**Background**

People furnishing a bedroom or dining room want one low, wide chest with six drawers for clothes and linen, and a top for lamps and ornaments. The rooms have pale stone floors and light natural wood, and the chest should match both. Many of these homes have small children, and many buyers never fix furniture to the wall. About 300 chests will be made a year, and each arrives ready to use.

**Goals**

- Each drawer holds at least 30 litres and 15 kg, and opens by at least 340 mm.
- A full drawer opens with a pull of 40 N or less. There is at least 12 mm of room for the fingers behind a handle.
- The top carries 50 kg spread over it and sags by no more than 2 mm.
- The fronts look even, with gaps of 5 mm at most between them.

**Constraints**

- Overall, with handles and anything on the back: at most 1,800 mm wide, 540 mm deep and 920 mm high.
- Empty mass: at most 95 kg, so that two people can carry it.
- Stability follows ASTM F2057. The chest must stand without a wall fixing while a child of 27.2 kg (267 N) hangs on the front edge of an open drawer, with the drawers otherwise empty and carpet raising the rear by 11 mm. It must also stand with every drawer full, whatever the user does with the drawers.
- A horizontal pull of 200 N on any handle must neither break it nor tip the chest.
- Wall anchors are supplied as a second safeguard, good for 267 N (ASTM F3096).
- Indoor use at 35 to 65% relative humidity, for years, without splits or jammed drawers.

---

**What tips a low chest**

Stability decides more than strength does. The chest tips about the front rims of its feet, which I place 2 mm behind the drawer faces. An open drawer puts the child 380 + 2 + 22 = 404 mm in front of that line, handle included, so the child's moment is 267 N × 0.404 m = 108 Nm, or about 113 on carpet, which tilts the chest forward.

Against this stands the chest's weight. At about 105 kg, with its centre some 217 mm behind the line, it gives 224 Nm. One empty drawer of about 7 kg, drawn out 380 mm, takes 27 Nm, and carpet takes about 13. That leaves 184 Nm. Fill that drawer alone, and its 15 kg, 160 mm in front of the line, take another 24, and 2 more on carpet. That leaves 158.

The backs provide much of this. They are 22 mm MDF and weigh 16 kg, 444 mm behind the line. A 6 mm back would lose about 50 Nm, leaving 108 against 113 with the full drawer open, and the chest would fall. It would fall too with its feet 40 mm further back, by 111 against 124, and wall straps that many never fix can't be the answer.

**Why only one drawer may open**

Six full drawers, all open, are another matter. Shut, they raise the moment to about 418 Nm; opening them takes 6 × 83 = 498. The chest falls without any child. Ballast alone would need about 43 kg more at the back to hold the child as well. An interlock costs almost no mass.

**Two columns on one divider**

Six full-width drawers, one above another, would each be about 1.5 m wide on slides 0.4 m long, and would rack. Three columns of two fit the width, but then no single upright faces all six drawers. Two columns of three do have one: the divider. The interlock goes there.

Five aluminium bars, 15 × 6 mm, stand on one another in a groove of the divider. Each has a 6 mm spring pin at either end, reaching into both openings. Every drawer carries a beech cam, 402 × 16 × 8 mm, on the side next to the divider. The cams of the two columns are offset, so all six lie 111 mm apart in height, level with the ends of the bars.

An opening drawer's cam lifts every bar above it by 8 mm. The raised pins bar the drawers above; the open cam keeps the lower bars down, which bars the drawers below. The ramps rise 9 mm in 25, about 20 degrees, so that they still lift the bars when the wax has worn thin. The cam holds the bars fully up to 384 mm of travel, so the slides are bought with 380.

**A case that stays square**

Top, bottom, sides and divider are 18 mm oak-veneered MDF with 2 mm oak edges. A solid oak top, 436 mm deep, would move about 4 mm across the grain between dry and damp seasons and fight the uprights that it is dowelled to. Veneered board hardly moves.

The backs are dowelled and glued on all four edges and stop the case from racking. Four oak rails, 60 × 18 mm, tie the uprights together at the front, so the openings stay 773 mm wide and each slide keeps its 13 mm.

**Legs and beam**

Two oak slab legs, 400 × 80 × 160 mm, stand 1,170 mm apart between centres. They reach forward to the drawer faces, and there their tops are cut 4 mm lower, clear of the bottom fronts. Their grain is upright, so the height hardly changes but the 400 mm length does. The two inner coach screws hold each leg; the outer two pass through 15 mm slots, which leave 3.5 mm each way for about 1.5 mm of movement. End grain holds a thread poorly, so the screws are 80 mm long, with 59 mm in the leg.

An oak beam, 60 × 45 mm, joins the legs and props the bottom under the divider. Over the 1,090 mm between the legs its stiffness is 48 × 11,000 × 455,600 ÷ 1,090³ = 186 N/mm. Alone it would sag 2.4 mm under half the drawers' contents, 441 N, so the glued backs must carry with it.

**Drawers that ignore the plywood's thickness**

Wooden runners are simple, but a 22 kg drawer at a friction of 0.3 needs 65 N. Ball slides, rated 35 kg a pair, roll easily.

They also demand an exact box width, and plywood varies. So the 12 mm ends have tongues that bottom in housings, and each housing leaves 6 mm of the side whatever the sheet measures. The box is then always 747 mm wide. The 6 mm bottom is glued into grooves on all four sides, with a beech rail under its middle.

**Stone fronts without stone**

A travertine field 18 mm thick would weigh about 6 kg a drawer; decor-faced MDF weighs 1.9 kg. Stone would add some 25 kg, all at the front. The MDF field sits 4 mm below a mitred oak border 18 mm wide. The fronts cover the case's edges and are fixed by washer-head screws in 7 mm holes, so each can be set 1.5 mm every way.

A full oval handle on each front would work too. I split the ovals across the gaps for the look, and the middle drawers gain a second handhold. Each oak half has a 10 mm plate on a 16 mm foot, and the plate's curved rim overhangs the foot by 20 mm.

**Making 300 a year**

No mould pays at this number. Boards, drawer walls, pulls and cams are routed; backs and drawer bottoms start on the panel saw. Pocket corners therefore keep the cutter's radius. Borders are one moulded section, cut to two lengths. Rails and beam are sawn from planed stock and bored in a jig. Slides, dowels, screws, spring pins, glides and anchor straps are bought.

**Order of assembly**

1. Join the beam and legs, and fit the glides.
2. Glue the edges to the boards. Lay the lock bars in the divider, then screw the slides' outer members to the uprights; these and the rails close the bars' groove.
3. Join the uprights with rails and backs.
4. Bolt the base to the bottom, set the uprights on it, and glue on the top.
5. Fit the wall straps.
6. Build each drawer, screw on its front, and run the drawers in one at a time.

**Checked against the brief**

The chest can't be released until the question on mass is settled.

- **Size:** met; 1,600 × 485 × 826 mm with pulls and straps.
- **Drawer volume:** met; 723 × 376 × 126 mm is 34 litres.
- **Drawer load:** the slides meet it by rating, with 15 kg and a 7 kg drawer on a 35 kg pair; the glued bottom is to be tested.
- **Opening:** met; 380 mm.
- **Opening force:** to be tested. I expect about 20 N from the slide's detent and little from a waxed cam; a dry cam could push it past 40 N.
- **Finger room:** met; 16 mm behind the rim, 12 over the border.
- **Gaps:** met; 4 mm, adjustable.
- **Sag:** to be tested. The top alone, continuous over the divider, gives about 1 mm; the case adds a little, and creep more. All 50 kg at the front of one bay would sag further.
- **Child on a drawer:** tipping met by calculation, 184 Nm against 113; to be proved on a real chest, as is the slides' hold with the load at the drawer's very edge.
- **All drawers full:** met by calculation, since only one opens, which leaves 418 − 83 = 335 Nm to hold the chest; the interlock's strength is to be tested.
- **200 N pull:** tipping met by calculation. At the top edge of the highest pull it gives 200 N × 0.678 m = 136 Nm. With any drawer open on carpet, the chest has 184 Nm if the drawer is empty and 158 if it alone is full. Feet 40 mm further back would leave only about 111 in the second case, and the chest would tip. The pull's strength is to be tested.
- **Wall anchors:** the straps are rated 900 N; their screws in the MDF are to be tested.
- **Humidity:** to be tested over a season.
- **Mass:** missed; about 105 kg, 10 over. Taking 10 kg off the heavy backs would lose 44 Nm, leaving 114 against the 136 of the 200 N pull, so I ask the buyer: may the chest weigh 105 kg if its drawers, 42 kg together, come out for carrying? If not, the 10 kg have to be found in the fronts and the front half of the case, where they steady the chest least; the model doesn't have that.

Other weak spots remain. If only the open drawer is full, a child on it leaves the chest less in hand on carpet, 158 Nm against 113; this too is to be proved on a real chest. Drawers below an open one still move about 16 mm before they stop. The cams need wax, and the glides have no levelling.

design.py (build123d, millimetres) builds the pieces and their assembly, and ends with product, the parts list, where each made piece names the folder of its shop programs. Its other words: bodies: what moves as one, the first standing still; joins: how the copies of a body hold; joints: a tree, each at 0 in the pose drawn; stops: copies that meet at the end of a range; followers: pushed along until they touch; order: each copy with the way it comes from, and how far; show: about six seconds of the product at work; carries: the load of its use; yearly: how many are made in a year; spec: the ratings, loads, sizes and flows of such a product.

FILE: design.py
"""Six-drawer chest: oak-veneered case on two slab legs, travertine-look fronts, split oval pulls."""

from build123d import *


# Case
width, depth = 1600, 460
board = 18  # MDF, bought veneered in oak on both faces
band = 2  # solid oak on its edges; the boards are cut that much smaller
ease = 1  # on the edges that a hand meets
rear_step = 3  # top and bottom stand this far past the uprights
gap = 4  # between fronts, and between the halves of a pull
front_h, front_t = 218, 22
shut_gap = 2  # behind a shut front
front_w = (width - gap) / 2
pitch = front_h + gap
case_h = 3 * front_h + 2 * gap
case_y = front_t + shut_gap
deck_d = depth - case_y
upright_h, upright_d = case_h - 2 * board, deck_d - rear_step
opening = (width - 3 * board) / 2
upright_xs = (-opening - board, 0, opening + board)
opening_x = (opening + board) / 2
rows = (pitch, 0, -pitch)  # middles of the drawers, from the middle of the case

# Backs, rails and dowels
back_t = 22  # the backs' 16 kg balance a full open drawer with a child of 27 kg on it
back_y = upright_d - back_t / 2
rail_w, rail_t = 60, 18
dowel_hole, dowel_d, dowel_l, long_dowel_l = 8, 7.9, 30, 50
dowel_in_face = 12
face_bore, end_bore = dowel_in_face + 1, dowel_l - dowel_in_face + 2
dowel_ys, back_dowel_xs = (37, 133, 261, 357), (-192, 192)
deck_holes = [(x, y) for x in upright_xs for y in dowel_ys] + [(c * opening_x + x, back_y) for c in (-1, 1) for x in back_dowel_xs]
rail_zs, rail_dowels = (pitch / 2, -pitch / 2), (0, 20)  # both dowels lie behind the interlock
rail_holes = [(z, rail_w / 2 + y) for z in rail_zs for y in rail_dowels] + [(z, back_y) for z in rows]  # height, depth

# Wood screws of 4
clear_d, sink_d, pilot_d = 4.5, 8, 2.8

# Legs
leg_x, leg_y = 585, 200  # the noses reach the drawer faces, to bring the tipping line forward
leg_t, leg_l, leg_h = 80, 400, 160
glide_d, glide_h, glide_sink, glide_pilot = 22, 4, 1, 33
glide_ys = (-188, 188)  # from the middle of the leg; the front ones are the tipping line
inner_bolt_ys, outer_bolt_ys = (-60, 60), (-150, 150)
bolt_d, bolt_l, bolt_hole = 8, 80, 9  # coach screws, long for the end grain
washer_d, washer_t = 28, 3  # timber washers to DIN 440
bolt_slot = 15  # the outer bolts move as the leg swells and shrinks
bolt_shank, shank_bore, bolt_pilot_d, bolt_pilot = 32, 14, 5.5, 64  # the plain shank has a bore of its own size
case_z = glide_h + leg_h
mid_z = case_z + case_h / 2
bolt_ys = sorted(inner_bolt_ys + outer_bolt_ys)
fixed_bolts, sliding_bolts = ([(x, leg_y - case_y + y) for x in (-leg_x, leg_x) for y in ys] for ys in (inner_bolt_ys, outer_bolt_ys))

# Beam under the bottom; its ends bottom in the legs' housings and so space the legs
beam_w, beam_h, beam_in_leg = 60, 45, 22
beam_l, beam_y = 2 * (leg_x + beam_in_leg) - leg_t, leg_y - case_y
beam_xs, beam_pilot = (-500, -300, -100, 100, 300, 500), 29
pocket_w, relief_r = beam_w + 0.4, 10.5  # the cutter runs on at both corners, to clear the beam's square end

# Anti-tip kits: a loop on each back, a strap, and a loop for the wall, which hangs in the strap until it is fixed
bracket_l, bracket_w, bracket_t = 60, 16, 2
bracket_z, bracket_holes, bracket_pilot = upright_h / 2 - 50, (-20, 20), 15
bridge_w, bridge_gap = 22, 3
strap_w, strap_t, strap_drop = 20, 1, 100
bag = (100, 70, 10)  # the wall's screws and plugs travel in a drawer

# Fronts
border, recess = 18, 4
panel_w, panel_h, panel_t = front_w - 2 * border, front_h - 2 * border, front_t - recess
tongue_t, tongue_l, edge_groove_w, edge_groove_d = 5.8, 7, 6, 8
front_screws, front_pilot = [(x, y) for x in (-250, 250) for y in (-35, 35)], 14
setting_hole = 7  # under a washer head: a front is set 1.5 each way
front_x = (front_w + gap) / 2

# Pulls
pull_l, pull_h, pull_r = 344, 70, 62
plate_t, rim, pull_round, pull_corner = 10, 6, 2, 2.5
foot_l, foot_w, foot_h, foot_y, cove = 240, 30, 16, 35, 5  # the fingers go round this foot, behind the plate
pull_screw_xs, pull_pilot = (-80, 80), 19  # 160 centres
inlay_t, inlay_play = 3, 0.2
inlay_corner = 1.5  # the cutter's radius
pull_t = foot_h + plate_t

# Side-mounted ball slides, 45 x 12.7 x 400 with 380 of travel, on the 32 mm system
slide_h, slide_t, slide_l, slide_wall, buffer_l = 45, 12.7, 400, 1.5, 4
slide_room, slide_float = 13, 0.8  # a slide takes up 12.7 to 13.5
channel_t, channel_mouth, runner_h, runner_gap, wing_play, stop_w, stop_t = 11, 26, 25, 4, 0.1, 10, 7
stroke = 380  # the lock cams are long enough for 388
slide_ys = {-1: (37, 197, 357), 1: (69, 229, 389)}  # staggered in the two faces of the divider
euro_d, slide_hole, system_hole = 6.3, 6.5, 5  # blunt Euro screws, which work in shear
slide_pilot, box_pilot = 13, 9.5

# Drawer boxes
wall, web = 12, 6  # web: what a housing leaves of a side; the ends bottom on it, so the plywood's thickness doesn't set the box's width
sheet, groove_w, groove_d = 6, 6.5, wall - web  # the groove takes the thickest sheet to EN 315
room = 0.5  # between a sheet's edge and the floor of its groove
box_w, box_d, box_h = opening - 2 * slide_room, 400, 150
end_l = box_w - 2 * web
end_tongue, end_tongue_l, housing_w = 5.8, groove_d + 0.6, 6  # the shoulder clears the thickest side; the bottom's groove cuts clean through the tongue
housing_x = box_d / 2 - wall + end_tongue / 2
floor_y = 18 - box_h / 2  # the groove's lower flank, on which the bottom is glued
groove_y = floor_y + groove_w / 2
box_screw_xs = (-160, 0, 160)
support_w, support_t, support_seat = 40, 12, 46
floor_w, floor_d = end_l - 2 * room, box_d - 2 * (web + room)
support_y = floor_y - support_t / 2
seat_r = 3

# Interlock. Five bars stand one on another in a groove of the divider, and each drawer's cam runs in between the pins of two of them, over the top bar's or under the bottom bar's.
# An open drawer lifts the bars above it, whose upper pins then bar the cams' noses, and keeps those below it down: only one drawer opens at a time.
lock_y, lock_pitch, lock_lift = 14, pitch / 2, 8
lock_l, lock_w, lock_t = lock_pitch - 0.2, 15, 6
lock_groove_w, lock_groove_d = lock_w + 0.6, lock_t + 0.6
pin_d, pin_l, pin_gap, pin_play = 6, 40, 10, 2  # the play lies between a cam and the pin under it
pin_x = (lock_pitch - pin_gap - pin_d) / 2
lock_travel = lock_lift + 1
pin_slot_l, pin_slot_w = pin_gap + 2 * pin_d + lock_travel, pin_d + 1
cam_l, cam_h, cam_t = 402, pin_gap - pin_play + lock_lift, 8
cam_nose, cam_ramp = 7, 25  # both ramps are shallow enough to lift the bars when their wax has worn off; the rear one lets a drawer be put back
cam_back, cam_pilot = 24, 9  # cam_back: its middle lies so far behind the box's
cam_screw_xs = (-157, -127, 13, 113, 143)  # a pair at each end, where the pins bear; the odd one lets a cam fit only one way round
cam_low = -53  # its underside on a right drawer; on a left one it lies a bar higher
cam_places = {-1: (-cam_back, cam_low + lock_pitch), 1: (cam_back, cam_low)}  # on a drawer side, by column
cam_screws = [(x + c * dx, y + cam_h / 2) for c, (x, y) in cam_places.items() for dx in cam_screw_xs]
notch_w, notch_d, notch_up = 20, 14, 6  # a shut drawer's cam ends in a notch of the back, whose middle lies notch_up over the cam's underside
notch_in = slide_room - cam_t / 2  # from the back's edge to the middle of the notch's round end
back_notches = [(-c * opening / 2, row + y + notch_up) for c, (x, y) in cam_places.items() for row in rows]  # in both edges, to serve either column
lock_joints = [row + y - pin_play + pin_gap / 2 for row in rows for x, y in cam_places.values()]  # heights at which the bars part, from the top
lock_slots = [(z + lock_travel / 2, lock_y) for z in lock_joints]

ON_LINE = (Align.CENTER, Align.MIN)
ON_FACE = (Align.CENTER, Align.CENTER, Align.MIN)
FROM_EDGE = (Align.CENTER, Align.MIN, Align.MIN)


def deck():
    """Top or bottom, inner face up; the face of its front band lies on the X axis."""
    with BuildPart() as part:
        with Locations((0, band)):
            Box(width - 2 * band, deck_d - 2 * band, board, align=FROM_EDGE)
        with Locations(*[(x, y, board) for x, y in deck_holes]):
            Hole(dowel_hole / 2, face_bore)
    return part.part


def make_top():
    return deck()


def make_bottom():
    with BuildPart() as part:
        add(deck())
        with BuildSketch():
            with Locations(*fixed_bolts):
                Circle(bolt_hole / 2)
            with Locations(*sliding_bolts):
                SlotOverall(bolt_slot, bolt_hole, rotation=90)
        extrude(amount=board, mode=Mode.SUBTRACT)
        with Locations(*[(x, beam_y, board) for x in beam_xs]):
            CounterSinkHole(clear_d / 2, sink_d / 2, counter_sink_angle=90)
    return part.part


def upright(*faces):
    """X up, Y to the rear. Faces that look into an opening: 1 is the left one, -1 the right."""
    with BuildPart() as part:
        with Locations((0, upright_d / 2)):
            Box(upright_h, upright_d - 2 * band, board)
        for face in faces:
            z = face * board / 2
            with Locations(*[(x, y, z) for x in rows for y in slide_ys[face]]):
                Hole(system_hole / 2, slide_pilot)
            with Locations(*[(x, y, z) for x, y in rail_holes]):
                Hole(dowel_hole / 2, face_bore)
        with Locations(*[Location((end * upright_h / 2, y, 0), (0, end * 90, 0)) for end in (-1, 1) for y in dowel_ys]):
            Hole(dowel_hole / 2, end_bore)
    return part.part


def make_left_side():
    return upright(-1)


def make_right_side():
    return upright(1)


def make_divider():
    with BuildPart() as part:
        add(upright(1, -1))
        with Locations((0, lock_y, -board / 2)):
            Box(upright_h, lock_groove_w, 2 * lock_groove_d, mode=Mode.SUBTRACT)
        with BuildSketch(), Locations(*lock_slots):
            SlotOverall(pin_slot_l, pin_slot_w)
        extrude(amount=board / 2, both=True, mode=Mode.SUBTRACT)
    return part.part


def make_back():
    """Y up, Z into the case; dowelled on all four edges."""
    with BuildPart() as part:
        Box(opening, upright_h, back_t)
        with Locations(*[Location((end * opening / 2, y, 0), (0, end * 90, 0)) for end in (-1, 1) for y in rows],
                       *[Location((x, end * upright_h / 2, 0), (-end * 90, 0, 0)) for end in (-1, 1) for x in back_dowel_xs]):
            Hole(dowel_hole / 2, end_bore)
        with Locations(*[(x, bracket_z, -back_t / 2) for x in bracket_holes]):
            Hole(pilot_d / 2, bracket_pilot)
        with BuildSketch(Plane.XY.offset(back_t / 2)), Locations(*back_notches):
            SlotCenterToCenter(2 * notch_in, notch_w)
        extrude(amount=-notch_d, mode=Mode.SUBTRACT)
    return part.part


def make_front_rail():
    with BuildPart() as part:
        Box(opening, rail_w, rail_t)
        fillet(part.edges().filter_by(Axis.X), ease)
        with Locations(*[Location((end * opening / 2, y, 0), (0, end * 90, 0)) for end in (-1, 1) for y in rail_dowels]):
            Hole(dowel_hole / 2, end_bore)
    return part.part


def make_base_beam():
    with BuildPart() as part:
        Box(beam_l, beam_w, beam_h)
        with Locations(*[(x, 0, beam_h / 2) for x in beam_xs]):
            Hole(pilot_d / 2, beam_pilot)
    return part.part


def leg(side):
    """X runs from the nose to the square back; the beam comes in from side * Y."""
    with BuildPart() as part:
        with BuildSketch():
            SlotOverall(leg_l, leg_t)
            Rectangle(leg_l / 2, leg_t, align=(Align.MIN, Align.CENTER))
        extrude(amount=leg_h)  # glued oak staves with the grain upright, drawn as one
        with BuildSketch(Plane.XY.offset(leg_h)), Locations((0, side * leg_t / 2)):
            Rectangle(pocket_w, 2 * beam_in_leg)
            with GridLocations(pocket_w - 2 * relief_r, 0, 2, 1):
                SlotCenterToCenter(2 * beam_in_leg, 2 * relief_r, rotation=90)
        extrude(amount=-beam_h, mode=Mode.SUBTRACT)
        with Locations((case_y - leg_y, 0, leg_h)):  # the nose stays clear of the bottom fronts
            Box(leg_l, leg_t, 2 * gap, align=(Align.MAX, Align.CENTER, Align.CENTER), mode=Mode.SUBTRACT)
        with Locations(*[(x, 0, leg_h) for x in bolt_ys]):
            CounterBoreHole(bolt_pilot_d / 2, bolt_d / 2, shank_bore, bolt_pilot)
        with Locations(*[(x, 0) for x in glide_ys]):
            Hole(pilot_d / 2, glide_pilot)
    return part.part


def make_left_leg():
    return leg(-1)


def make_right_leg():
    return leg(1)


def pull_screws(*edges):
    """Where the pulls at the lower (-1) or upper (1) edge of a front are screwed."""
    return [(x, edge * (front_h / 2 - foot_y)) for edge in edges for x in pull_screw_xs]


def front_panel(*edges):
    """MDF with travertine decor, face up; grooved all round for the borders."""
    with BuildPart() as part:
        Box(panel_w, panel_h, panel_t, align=ON_FACE)
        with BuildSketch(Plane.XY.offset(panel_t / 2)):
            Rectangle(panel_w, panel_h)
            Rectangle(panel_w - 2 * edge_groove_d, panel_h - 2 * edge_groove_d, mode=Mode.SUBTRACT)
        extrude(amount=edge_groove_w / 2, both=True, mode=Mode.SUBTRACT)
        with Locations(*front_screws):
            Hole(pilot_d / 2, front_pilot)
        with Locations(*[Location(p, (180, 0, 0)) for p in pull_screws(*edges)]):
            CounterSinkHole(clear_d / 2, sink_d / 2, counter_sink_angle=90)
    return part.part


def make_front_panel():
    return front_panel(-1)


def make_middle_panel():
    return front_panel(-1, 1)


tongue_low, tongue_high = (panel_t - tongue_t) / 2, (panel_t + tongue_t) / 2
border_section = [(0, 0), (border, 0), (border, tongue_low), (border + tongue_l, tongue_low), (border + tongue_l, tongue_high),
                  (border, tongue_high), (border, front_t - ease), (border - ease, front_t), (ease, front_t), (0, front_t - ease)]
band_section = [(ease, 0), (band, 0), (band, board), (ease, board), (0, board - ease), (0, ease)]


def strip(section, length, mitred=True):
    """Oak lipping; its outer edge lies on the X axis."""
    with BuildPart() as part:
        with BuildSketch(Plane.YZ):
            Polygon(*section, align=None)
        extrude(amount=length / 2, both=True)
        if mitred:
            for end in (-1, 1):
                split(bisect_by=Plane((end * length / 2, 0, 0), z_dir=(-end, -1, 0)))
    return part.part


def make_long_border():
    return strip(border_section, front_w)


def make_short_border():
    return strip(border_section, front_h)


def make_long_band():
    return strip(band_section, width)


def make_end_band():
    return strip(band_section, deck_d)


def make_upright_band():
    return strip(band_section, upright_h, mitred=False)


def half_oval(inset, corner=0):
    """The outline of a pull, set in all round; the pull's straight edge lies on the X axis."""
    with BuildSketch() as outline:
        with Locations((0, inset)):
            Rectangle(pull_l - 2 * inset, pull_h - 2 * inset, align=ON_LINE)
        fillet(outline.vertices().group_by(Axis.Y)[-1], pull_r - inset)
        if corner:
            fillet(outline.vertices().group_by(Axis.Y)[0], corner)
    return outline.sketch


def make_pull():
    with BuildPart() as part:
        with BuildSketch(Plane.XY.offset(foot_h)):
            add(half_oval(0, pull_corner))
        extrude(amount=plate_t)
        fillet(part.edges().filter_by(Axis.Z, reverse=True), pull_round)
        with BuildSketch(), Locations((0, foot_y)):
            SlotOverall(foot_l, foot_w)
        extrude(amount=foot_h)
        fillet(part.faces().filter_by(Plane.XY).sort_by(Axis.Z)[1].inner_wires()[0].edges(), cove)
        with BuildSketch(Plane.XY.offset(pull_t)):
            add(half_oval(rim, inlay_corner))
        extrude(amount=-inlay_t, mode=Mode.SUBTRACT)
        with Locations(*[(x, foot_y) for x in pull_screw_xs]):
            Hole(pilot_d / 2, pull_pilot)
    return part.part


def make_pull_inlay():
    with BuildPart() as part:
        with BuildSketch():
            add(half_oval(rim + inlay_play, inlay_corner))
        extrude(amount=inlay_t)
    return part.part


def drawer_wall(length):
    """Plywood, inner face up, grooved for the bottom."""
    with BuildPart() as part:
        Box(length, box_h, wall, align=ON_FACE)
        chamfer(part.edges().filter_by(Axis.X).group_by(Axis.Y)[-1], ease)
        with Locations((0, groove_y, wall)):
            Box(length, groove_w, 2 * groove_d, mode=Mode.SUBTRACT)
    return part.part


def make_drawer_side():
    with BuildPart() as part:
        add(drawer_wall(box_d))
        with Locations((-housing_x, 0, wall), (housing_x, 0, wall)):
            Box(housing_w, box_h, 2 * groove_d, mode=Mode.SUBTRACT)
        with Locations(*[(x, 0) for x in box_screw_xs]):
            Hole(system_hole / 2, box_pilot)
        with Locations(*cam_screws):
            Hole(pilot_d / 2, cam_pilot)
    return part.part


def make_drawer_back():
    with BuildPart() as part:
        add(drawer_wall(end_l))
        with Locations((-end_l / 2, 0), (end_l / 2, 0)):
            Box(2 * end_tongue_l, box_h, 2 * (wall - end_tongue), mode=Mode.SUBTRACT)
        with BuildSketch(Plane.XY.offset(wall)), Locations((0, support_y + sheet / 2)):
            RectangleRounded(support_seat, support_t + sheet, seat_r)
        extrude(amount=-groove_d, mode=Mode.SUBTRACT)
    return part.part


def inner_front_screws(column):
    """A front covers the whole side but less than half of the divider, so it sits outward of its box."""
    return [(x - column * (front_x - opening_x), y) for x, y in front_screws]


def inner_front(column):
    with BuildPart() as part:
        add(make_drawer_back())
        with Locations(*[(x, y, wall) for x, y in inner_front_screws(column)]):
            Hole(setting_hole / 2)
    return part.part


def make_left_inner_front():
    return inner_front(-1)


def make_right_inner_front():
    return inner_front(1)


def make_drawer_bottom():
    with BuildPart() as part:
        Box(floor_w, floor_d, sheet)
    return part.part


def make_support_rail():
    with BuildPart() as part:
        Box(floor_d, support_w, support_t)
    return part.part


def make_lock_bar():
    with BuildPart() as part:
        Box(lock_l, lock_w, lock_t)
        with GridLocations(2 * pin_x, 0, 2, 1):
            Hole(pin_d / 2)
    return part.part


cam_outline = [(-cam_l / 2, 0), (cam_l / 2, 0), (cam_l / 2, cam_nose), (cam_l / 2 - cam_ramp, cam_h), (cam_ramp - cam_l / 2, cam_h), (-cam_l / 2, cam_nose)]


def make_lock_cam():
    """X to the rear; countersunk in both faces, for either column. Its ramp lifts the pin above it; its square nose meets a pin that has risen from below."""
    with BuildPart() as part:
        with BuildSketch():
            Polygon(*cam_outline, align=None)
        extrude(amount=cam_t / 2, both=True)
        with Locations(*[Location((x, cam_h / 2, face * cam_t / 2), (90 - 90 * face, 0, 0)) for face in (-1, 1) for x in cam_screw_xs]):
            CounterSinkHole(clear_d / 2, sink_d / 2, counter_sink_angle=90)
    return part.part


def make_slide_channel():
    """Cabinet member: Z out of the wall, Y to the rear; a stop at the front and a buffer at the rear."""
    with BuildPart() as part:
        with BuildSketch(Plane.XZ):
            with Locations((0, channel_t / 2)):
                RectangleRounded(slide_h, channel_t, 2)
                Rectangle(slide_h - 2 * slide_wall, channel_t - 2 * slide_wall, mode=Mode.SUBTRACT)
            with Locations((0, channel_t)):
                Rectangle(channel_mouth, channel_t, mode=Mode.SUBTRACT)
        extrude(amount=-slide_l)
        Box(stop_w, buffer_l, stop_t, align=FROM_EDGE)
        with Locations((0, slide_l - buffer_l)):
            Box(slide_h - 2 * slide_wall, buffer_l, channel_t - slide_wall, align=FROM_EDGE)
        with Locations(*[(0, y) for y in slide_ys[-1] + slide_ys[1]]):
            Hole(slide_hole / 2)
    return part.part


def make_slide_runner():
    with BuildPart() as part:
        with BuildSketch(Plane.XZ), Locations((0, runner_gap)):
            Rectangle(runner_h, slide_t - runner_gap, align=ON_LINE)
            Rectangle(slide_h - 2 * (slide_wall + wing_play), channel_t - slide_wall - slide_float - runner_gap, align=ON_LINE)
            Rectangle(runner_h - 2 * slide_wall, slide_t - runner_gap - slide_wall, align=ON_LINE, mode=Mode.SUBTRACT)
        extrude(amount=buffer_l - slide_l)
        with Locations((0, buffer_l + stroke, runner_gap)):
            Box(stop_w, buffer_l, slide_t - runner_gap, align=FROM_EDGE)
        with Locations(*[(0, box_d / 2 - shut_gap + x) for x in box_screw_xs]):
            Hole(slide_hole / 2)
    return part.part


def turned(*profile):
    with BuildPart() as part:
        with BuildSketch(Plane.XZ):
            Polygon(*profile, align=None)
        revolve(axis=Axis.Z)
    return part.part


def make_wood_screw(length):
    return turned((0, 0), (4, 0), (2, -2), (2, 4.8 - length), (0, -length))


def make_euro_screw(length):
    return turned((0, 2), (3.5, 2), (4.5, 1), (4.5, 0), (euro_d / 2, 0), (euro_d / 2, 1 - length), (2.2, -length), (0, -length))


def make_front_screw():
    return turned((0, 3), (3, 3), (4, 1), (7, 1), (7, 0), (2, 0), (2, -21), (0, -25))


def make_leg_bolt():
    """Coach screw to DIN 571."""
    with BuildPart() as part:
        add(turned((0, 0), (bolt_d / 2, 0), (bolt_d / 2, bolt_d - bolt_l), (0, -bolt_l)))
        with BuildSketch():
            RegularPolygon(13 / 2, 6, major_radius=False)
        extrude(amount=5.5)
    return part.part


def make_washer():
    return turned((bolt_hole / 2, 0), (washer_d / 2, 0), (washer_d / 2, washer_t), (bolt_hole / 2, washer_t))


def make_glide():
    return turned((sink_d / 2, 0), (glide_d / 2 - 1, 0), (glide_d / 2, 1), (glide_d / 2, glide_h), (clear_d / 2, glide_h),
                  (clear_d / 2, glide_sink + (sink_d - clear_d) / 2), (sink_d / 2, glide_sink))


def make_pin(d, length):
    with BuildPart() as part:
        Cylinder(d / 2, length)
        chamfer(part.edges().filter_by(GeomType.CIRCLE), d / 8)
    return part.part


def make_strap_loop():
    """A bridge between two screws; the strap to the wall passes under it."""
    with BuildPart() as part:
        Box(bracket_l, bracket_w, bracket_t, align=ON_FACE)
        Box(bridge_w + 2 * bracket_t, bracket_w, bridge_gap + bracket_t, align=ON_FACE)
        Box(bridge_w, bracket_w, bridge_gap, align=ON_FACE, mode=Mode.SUBTRACT)
        with Locations(*[(x, 0, bracket_t) for x in bracket_holes]):
            CounterSinkHole(clear_d / 2, sink_d / 2, counter_sink_angle=90)
    return part.part


def make_wall_strap():
    """Webbing, closed round the bridges of both loops; its buckle is left off"""
    with BuildPart() as part:
        with BuildSketch(Plane.YZ), Locations((-strap_drop / 2, bridge_gap + bracket_t / 2)):
            RectangleRounded(strap_drop + bracket_w + 2 * strap_t, bracket_t + 2 * strap_t, strap_t)
            Rectangle(strap_drop + bracket_w, bracket_t, mode=Mode.SUBTRACT)
        extrude(amount=strap_w / 2, both=True)
    return part.part

def make_wall_fixings():
    with BuildPart() as part:
        Box(*bag, align=ON_FACE)
        fillet(part.edges(), 4)
    return part.part


def facing(origin, x_dir, z_dir):
    return Plane(origin, x_dir, z_dir).location


X, Y, Z = Vector(1, 0, 0), Vector(0, 1, 0), Vector(0, 0, 1)
drawers = [(column, row) for row in rows for column in (-1, 1)]
pull_edges = {pitch: (-1,), 0: (-1, 1), -pitch: (1,)}

if __name__ == "__main__":
    bottom_at = Pos(0, case_y, case_z)
    bolts = sorted(fixed_bolts + sliding_bolts)
    uprights = [facing((x, case_y, mid_z), Z, -X) for x in upright_xs]
    decks = [Pos(0, case_y + deck_d / 2, z) for z in (case_z, case_z + case_h - board)]
    backs = [facing((c * opening_x, case_y + back_y, mid_z), X, -Y) for c in (-1, 1)]

    brackets = [at * Pos(0, bracket_z, -back_t / 2) * Rot(0, 180, 0) for at in backs]
    locks = [uprights[1] * Pos(z - lock_pitch / 2, lock_y) for z in lock_joints[:-1]]
    legs = [Pos(x, leg_y, glide_h) * Rot(0, 0, 90) for x in (-leg_x, leg_x)]
    fronts = [facing((c * front_x, front_t, mid_z + z), X, -Y) for c, z in drawers]
    pulls = [at * Pos(0, edge * front_h / 2, panel_t) * Rot(0, 0, 90 + 90 * edge) for at, (c, z) in zip(fronts, drawers) for edge in pull_edges[z]]
    boxes = [Pos(c * opening_x, front_t + box_d / 2, mid_z + z) for c, z in drawers]
    box_sides = [at * facing((s * box_w / 2, 0, 0), -s * Y, -s * X) for at in boxes for s in (-1, 1)]
    cams = [box_sides[2 * i + (c < 0)] * Pos(*cam_places[c], -cam_t / 2) * Rot(0, 90 - 90 * c, 0) for i, (c, z) in enumerate(drawers)]
    inner_fronts = [at * facing((0, -box_d / 2, 0), -X, Y) for at in boxes]
    slides = [(facing((c * opening_x + s * opening / 2, case_y, mid_z + z), s * Z, -s * X), s) for c, z in drawers for s in (-1, 1)]

    back, front_rail = make_back(), make_front_rail()
    long_band, end_band, upright_band = make_long_band(), make_end_band(), make_upright_band()
    lock_bar, lock_pin, lock_cam = make_lock_bar(), make_pin(pin_d, pin_l), make_lock_cam()
    panel, middle_panel = make_front_panel(), make_middle_panel()
    long_border, short_border, pull, inlay = make_long_border(), make_short_border(), make_pull(), make_pull_inlay()
    drawer_side, drawer_back, drawer_bottom, support = make_drawer_side(), make_drawer_back(), make_drawer_bottom(), make_support_rail()
    left_inner, right_inner = make_left_inner_front(), make_right_inner_front()
    channel, runner, bracket, strap = make_slide_channel(), make_slide_runner(), make_strap_loop(), make_wall_strap()
    dowel, long_dowel = make_pin(dowel_d, dowel_l), make_pin(dowel_d, long_dowel_l)
    bolt, washer, glide = make_leg_bolt(), make_washer(), make_glide()
    beam_screw, long_screw, short_screw = (make_wood_screw(n) for n in (45, 35, 16))
    channel_screw, runner_screw, front_screw = make_euro_screw(13), make_euro_screw(10.5), make_front_screw()
    dowel_sunk = dowel_l / 2 - dowel_in_face

    assembly = Compound(children=[
        bottom_at * make_bottom(),  # Bottom-1
        Pos(0, case_y, case_z + case_h) * Rot(0, 180, 0) * make_top(),  # Top-1
        uprights[0] * make_left_side(),  # Left side-1
        uprights[1] * make_divider(),  # Divider-1
        uprights[2] * make_right_side(),  # Right side-1
        *[at * Rot(0, 0, a) * Pos(0, -deck_d / 2) * long_band for at in decks for a in (0, 180)],  # Long band
        *[at * Rot(0, 0, a) * Pos(0, -width / 2) * end_band for at in decks for a in (-90, 90)],  # End band
        *[at * Pos(0, y, -board / 2) * Rot(0, 0, a) * upright_band for at in uprights for y, a in ((0, 0), (upright_d, 180))],  # Upright band
        *[at * back for at in backs],  # Back
        *[Pos(c * opening_x, case_y + rail_w / 2, mid_z + z) * front_rail for z in rail_zs for c in (-1, 1)],  # Front rail
        *[Pos(x, case_y + y, mid_z + end * (upright_h / 2 - dowel_sunk)) * dowel for end in (-1, 1) for x, y in deck_holes],  # Case dowel
        *[at * Pos(x, y, s * (board / 2 + dowel_sunk)) * dowel for at, s in ((uprights[0], -1), (uprights[2], 1)) for x, y in rail_holes],  # Rail dowel
        *[uprights[1] * Pos(x, y) * long_dowel for x, y in rail_holes],  # Through dowel
        legs[0] * make_left_leg(),  # Left leg-1
        legs[1] * make_right_leg(),  # Right leg-1
        *[at * Pos(x, 0, -glide_h) * glide for at in legs for x in glide_ys],  # Glide
        *[at * Pos(x, 0, glide_sink - glide_h) * Rot(180, 0, 0) * long_screw for at in legs for x in glide_ys],  # Glide screw
        *[bottom_at * Pos(x, y, board) * washer for x, y in bolts],  # Washer
        *[bottom_at * Pos(x, y, board + washer_t) * bolt for x, y in bolts],  # Leg bolt
        bottom_at * Pos(0, beam_y, -beam_h / 2) * make_base_beam(),  # Base beam-1
        *[bottom_at * Pos(x, beam_y, board) * beam_screw for x in beam_xs],  # Beam screw
        *[at * bracket for at in brackets],  # Strap loop
        *[at * Pos(x, 0, bracket_t) * short_screw for at in brackets for x in bracket_holes],  # Loop screw
        *[at * strap for at in brackets],  # Wall strap
        *[at * Pos(0, -strap_drop) * bracket for at in brackets],  # Wall loop
        boxes[-1] * Pos(0, 0, floor_y + sheet) * make_wall_fixings(),  # Wall fixings-1
        *[at * Pos(0, 0, (lock_groove_d - board) / 2) * lock_bar for at in locks],  # Lock bar
        *[at * Pos(x, 0) * lock_pin for at in locks for x in (pin_x, -pin_x)],  # Lock pin
        *[at * lock_cam for at in cams],  # Lock cam
        *[at * Pos(x, cam_h / 2, -c * cam_t / 2) * Rot(90 + 90 * c, 0, 0) * short_screw for at, (c, z) in zip(cams, drawers) for x in cam_screw_xs],  # Cam screw
        *[at * channel for at, s in slides],  # Slide channel
        *[at * Pos(0, y, slide_wall) * channel_screw for at, s in slides for y in slide_ys[s]],  # Channel screw
        *[at * Pos(0, 0, slide_room - slide_t) * runner for at, s in slides],  # Slide runner
        *[at * Pos(x, 0, -slide_wall) * Rot(180, 0, 0) * runner_screw for at in box_sides for x in box_screw_xs],  # Runner screw
        *[at * drawer_side for at in box_sides],  # Drawer side
        *[at * left_inner for at in inner_fronts[0::2]],  # Left inner front
        *[at * right_inner for at in inner_fronts[1::2]],  # Right inner front
        *[at * facing((0, box_d / 2, 0), X, -Y) * drawer_back for at in boxes],  # Drawer back
        *[at * Pos(0, 0, floor_y + sheet / 2) * drawer_bottom for at in boxes],  # Drawer bottom
        *[at * Pos(0, 0, support_y) * Rot(0, 0, 90) * support for at in boxes],  # Support rail
        *[at * panel for at in fronts[:2]],  # Front panel
        *[at * middle_panel for at in fronts[2:4]],  # Middle panel
        *[at * Rot(0, 0, 180) * panel for at in fronts[4:]],  # Front panel
        *[at * Rot(0, 0, a) * Pos(0, -front_h / 2) * long_border for at in fronts for a in (0, 180)],  # Long border
        *[at * Rot(0, 0, a) * Pos(0, -front_w / 2) * short_border for at in fronts for a in (-90, 90)],  # Short border
        *[at * Pos(x, y, -wall) * Rot(180, 0, 0) * front_screw for at in fronts for x, y in front_screws],  # Front screw
        *[at * pull for at in pulls],  # Pull
        *[at * Pos(0, 0, pull_t - inlay_t) * inlay for at in pulls],  # Pull inlay
        *[at * Pos(x, foot_y, -panel_t) * Rot(180, 0, 0) * long_screw for at in pulls for x in pull_screw_xs],  # Pull screw
    ])


def copies(name, count, group=0):
    """The names of the group-th set of count copies."""
    return [f"{name}-{group * count + i + 1}" for i in range(count)]


def put(names, way, travel):
    return {"put": names, "from": list(way), "travel": travel}


def glue(names, *others):
    return [[name, other, "glue"] for name in names for other in others]


def made(name, material, finish):
    return {"folder": name.lower().replace(" ", "_"), "material": material, "finish": finish}


def self_cutting(d, lead, start, end):
    return {"material": "cold-heading steel C10C", "finish": "zinc steel", "threads": [{"male": True, "d": d, "pitch": -lead, "from": [0, 0, -start], "to": [0, 0, -end]}]}


upright_names = ["Left side-1", "Divider-1", "Right side-1"]
panel_names = copies("Front panel", 2, 0) + copies("Middle panel", 2) + copies("Front panel", 2, 1)
leg_names, deck_names, back_names = ["Left leg-1", "Right leg-1"], ["Bottom-1", "Top-1"], copies("Back", 2)
deck_dowels = [name for name in upright_names for y in dowel_ys] + [name for name in back_names for x in back_dowel_xs]  # what each of a deck's dowels holds
rail_pairs = [copies("Front rail", 2, i) for i in range(len(rail_zs)) for y in rail_dowels] + [back_names for z in rows]  # and each of an upright's
left_rails, right_rails = (sorted(set(names)) for names in zip(*rail_pairs))
case_dowels = [copies("Case dowel", len(deck_dowels), i) for i in range(2)]
left_dowels, right_dowels = (copies("Rail dowel", len(rail_pairs), i) for i in range(2))
through_dowels = copies("Through dowel", len(rail_pairs))

joins = glue(leg_names, "Base beam-1") + [["Wall fixings-1", "Drawer bottom-6", "rests"]]
for i, name in enumerate(deck_names):
    joins += glue(copies("Long band", 2, i) + copies("End band", 2, i), name)
    for dowel_name, held in zip(case_dowels[i], deck_dowels):
        joins += glue([dowel_name], held, name)
for i, name in enumerate(upright_names):
    joins += glue(copies("Upright band", 2, i), name)
for a, b, c, (left, right) in zip(left_dowels, right_dowels, through_dowels, rail_pairs):
    joins += glue([a], left, "Left side-1") + glue([b], right, "Right side-1") + glue([c], left, right, "Divider-1")
for i, name in enumerate(back_names):
    joins += glue([name], *deck_names, *upright_names[i:i + 2]) + [[f"Wall strap-{i + 1}", f"{loop}-{i + 1}", "tie"] for loop in ("Strap loop", "Wall loop")]


def banded(name, along, ends=()):
    """A board gets its bands at front and rear, then at its ends."""
    return [{"put": [name]}, *[put([strip_name], way, 10) for strip_name, way in zip([*along, *ends], (-Y, Y, -X, X))]]


def channel_steps(*numbers):
    """Cabinet members 0, 2, 4 ... go on the left wall of their opening, the others on the right."""
    way = -X if numbers[0] % 2 else X
    return [put([f"Slide channel-{n + 1}" for n in numbers], way, 30), put([s for n in numbers for s in copies("Channel screw", 3, n)], way, 30)]


bodies, joints, stops, followers, order = {"case": []}, [], [], [], []
lock_names = [f"lock {i + 1}" for i in range(len(drawers) - 1)]
for i, (name, below) in reversed(list(enumerate(zip(lock_names, lock_names[1:] + ["case"])))):  # each bar rides on the one under it
    bar, (upper, lower) = f"Lock bar-{i + 1}", copies("Lock pin", 2, i)
    bodies[name] = [bar, upper, lower]
    joins += [[upper, bar, "press"], [lower, bar, "press"]]
    order += [{"group": name, "steps": [{"put": [bar]}, put([upper, lower], X, pin_l)]}]
    joints.append({"name": name, "type": "slide", "on": below, "moves": name, "at": [0, case_y + lock_y, mid_z + lock_joints[i] - lock_pitch / 2], "axis": [0, 0, 1], "range": [0, lock_travel]})
    stops += [{"joint": name, "at": at, "between": [pin, "Divider-1"]} for at, pin in ((0, upper), (lock_travel, lower))]
    followers.append({"joint": name, "between": [lower, f"Lock cam-{i + 2}"], "toward": -1})

order += [
    {"group": "base", "steps": [{"put": ["Base beam-1"]}, put(leg_names, -Z, 60), put(copies("Glide", 4), -Z, 20), put(copies("Glide screw", 4), -Z, 40)]},
    *[{"group": group, "steps": banded(deck_names[i], copies("Long band", 2, i), copies("End band", 2, i))} for i, group in enumerate(("bottom", "top"))],
    {"group": "left side", "steps": [*banded("Left side-1", copies("Upright band", 2, 0)), *channel_steps(0, 4, 8), put(left_dowels, X, 20)]},
    {"group": "right side", "steps": [*banded("Right side-1", copies("Upright band", 2, 2)), *channel_steps(3, 7, 11), put(right_dowels, -X, 20)]},
    {"group": "uprights", "steps": [
        *banded("Divider-1", copies("Upright band", 2, 1)), *[put([f"@{name}"], X, pin_l) for name in lock_names],
        *channel_steps(1, 5, 9), *channel_steps(2, 6, 10), put(through_dowels, X, 50),
        put(left_rails, -X, 40), put(right_rails, X, 40), put(["@left side"], -X, 40), put(["@right side"], X, 40)]},
    {"put": ["@bottom"]},
    put(["@base"], -Z, 40), put(copies("Washer", 8), Z, 20), put(copies("Leg bolt", 8), Z, 90), put(copies("Beam screw", 6), Z, 50),
    put(case_dowels[0], Z, 20), put(["@uprights"], Z, 40), put(case_dowels[1], Z, 30), put(["@top"], Z, 40),
    put(copies("Strap loop", 2), Y, 20), put(copies("Loop screw", 4), Y, 20),
    put(copies("Wall loop", 2), Y, 20), {"put": copies("Wall strap", 2), "in_place": "threaded"},
]
pull_count = 0
for i, (column, row) in enumerate(drawers):
    name = f"drawer {i + 1}"
    field = panel_names[i]
    inner = f"{('Left', 'Right')[i % 2]} inner front-{i // 2 + 1}"
    rear, floor, support_rail = f"Drawer back-{i + 1}", f"Drawer bottom-{i + 1}", f"Support rail-{i + 1}"
    sides, runners, longs, shorts = (copies(n, 2, i) for n in ("Drawer side", "Slide runner", "Long border", "Short border"))
    own = range(pull_count, pull_count := pull_count + len(pull_edges[row]))
    halves, inlays, screws = ([c for k in own for c in copies(n, count, k)] for n, count in (("Pull", 1), ("Pull inlay", 1), ("Pull screw", 2)))
    joins += glue(longs + shorts, field) + glue(longs, *shorts) + [[a, b, "glue"] for a, b in zip(inlays, halves)]
    joins += glue(sides, inner, rear, floor) + glue([inner, rear], floor, support_rail) + glue([floor], support_rail)
    front_steps = [{"put": [field]}, put(longs[:1], -Z, 30), put(longs[1:], Z, 30), put(shorts[:1], -X, 30), put(shorts[1:], X, 30),
                   put(halves, -Y, 30), put(inlays, -Y, 10), put(screws, Y, 40)]
    box_steps = [{"put": [floor]}, put([support_rail], -Z, 20), put([inner], -Y, 20), put([rear], Y, 20)]
    for k, way in enumerate((-X, X)):
        box_steps += [put([sides[k]], way, 20), put([runners[k]], way, 20), put(copies("Runner screw", 3, 2 * i + k), way, 20)]
    box_steps += [put([f"Lock cam-{i + 1}"], -column * X, 20), put(copies("Cam screw", len(cam_screw_xs), i), -column * X, 20)]
    if i == len(drawers) - 1:
        box_steps += [put(["Wall fixings-1"], Z, box_h)]
    lifted = {c: [0, 0, lock_lift] for lock in lock_names[:i] for c in bodies[lock]}
    order += [{"group": f"front {i + 1}", "steps": front_steps},
              {"group": name, "steps": [*box_steps, put([f"@front {i + 1}"], -Y, 30), put(copies("Front screw", 4, i), Y, 30)]},
              {**put([f"@{name}"], -Y, box_d + 40), "aside": lifted}]
    bodies[name] = [c for step in front_steps + box_steps for c in step["put"]] + copies("Front screw", 4, i)
    joints.append({"name": name, "type": "slide", "on": "case", "moves": name, "at": [column * opening_x, case_y, mid_z + row], "axis": [0, -1, 0], "range": [0, stroke]})
    # Both slides stop it; their levers let it past the open stop, to go in and come out
    stops += [{"joint": name, "at": at, "between": [runners[0], f"Slide channel-{2 * i + 1}"]} for at in (0, stroke)]

stone = "#f3eae1 plastic"  # melamine decor; its travertine pattern is left off
plated = {"material": "steel DC01", "finish": "zinc steel"}
# Three members, drawn as two: the middle one, the balls, the detent and the lever stay undrawn
slide = {"bought": "ball-bearing drawer slide 45 x 400, 380 travel, 35 kg a pair, with detent and release lever", **plated}
product = {
    "name": "Six-drawer chest with travertine-look fronts",
    "yearly": 300,
    "pieces": {
        **{n: made(n, "MDF", "oak") for n in ("Top", "Bottom", "Left side", "Right side", "Divider", "Back")},  # oak-veneered MDF
        **{n: made(n, "MDF", stone) for n in ("Front panel", "Middle panel", "Pull inlay")},
        **{n: made(n, "oak", "oak") for n in ("Front rail", "Base beam", "Left leg", "Right leg", "Long border", "Short border", "Pull", "Long band", "End band", "Upright band")},
        **{n: made(n, "plywood", "plywood") for n in ("Drawer side", "Left inner front", "Right inner front", "Drawer back", "Drawer bottom")},
        **{n: made(n, "beech", "beech") for n in ("Support rail", "Lock cam")},
        "Lock bar": made("Lock bar", "aluminium 6061-T6", "aluminium"),
        "Lock pin": {"bought": "spring pin ISO 8752 6 x 40", "material": "spring steel", "finish": "blackened steel", "grams": 6},  # drawn solid
        "Slide channel": {**slide, "grams": 220},
        "Slide runner": {**slide, "grams": 220},
        **{n: {"bought": f"fluted beech dowel 8 x {length}", "material": "beech", "finish": "beech"}
           for n, length in (("Case dowel", dowel_l), ("Rail dowel", dowel_l), ("Through dowel", long_dowel_l))},  # drawn without flutes
        "Glide": {"bought": "screw-on furniture glide 22 x 4", "material": "PA6", "finish": "dark brown plastic"},
        # Two anti-tip kits, each rated above the 267 N of ASTM F3096
        **{n: {"bought": "anti-tip strap loop 60 x 16, 900 N", **plated} for n in ("Strap loop", "Wall loop")},
        "Wall strap": {"bought": "anti-tip strap, nylon webbing 20 x 1 with buckle, 900 N", "material": "fabric", "finish": "white fabric"},
        "Wall fixings": {"bought": "bag of wall fixings: four screws 4 x 50 and four nylon plugs", "material": "HDPE", "finish": "white plastic", "grams": 20},
        "Leg bolt": {"bought": "coach screw DIN 571 8 x 80", **self_cutting(bolt_d, 3.6, bolt_shank, bolt_l)},
        "Washer": {"bought": "timber washer DIN 440 9 x 28 x 3", **plated},
        "Beam screw": {"bought": "WOOD 4x45"},
        "Glide screw": {"bought": "WOOD 4x35"},
        "Pull screw": {"bought": "WOOD 4x35"},
        "Front screw": {"bought": "washer-head drawer front screw 4 x 25", **self_cutting(4, 1.8, 2, 25)},
        "Loop screw": {"bought": "WOOD 4x16"},
        "Cam screw": {"bought": "WOOD 4x16"},
        "Channel screw": {"bought": "Euro screw 6.3 x 13", **self_cutting(euro_d, 2, 0, 13)},
        "Runner screw": {"bought": "Euro screw 6.3 x 10.5", **self_cutting(euro_d, 2, 0, 10.5)},
    },
    "bodies": bodies,
    "joins": joins,
    "joints": joints,
    "stops": stops,
    "followers": followers,
    "order": order,
    "carries": [{"on": ["Top-1"], "newtons": 500}, *[{"on": [n], "newtons": 150} for n in copies("Drawer bottom", 6)]],
    "spec": {"size": [width, pull_t - recess + depth - rear_step + bridge_gap + bracket_t + strap_t, case_z + case_h],
             "loads": [{"on": "Pull-1", "newtons": 200, "way": [0, -1, 0]}, {"on": "Strap loop-1", "newtons": 270, "way": [0, 1, 0]},
                       {"on": "Lock pin-1", "newtons": 135, "way": [0, -1, 0]}]},  # ASTM F2057's pull on a locked drawer
    "show": [{"move": {f"drawer {n}": at}, "seconds": 1} for n in (1, 4, 5) for at in (stroke, 0)],
}
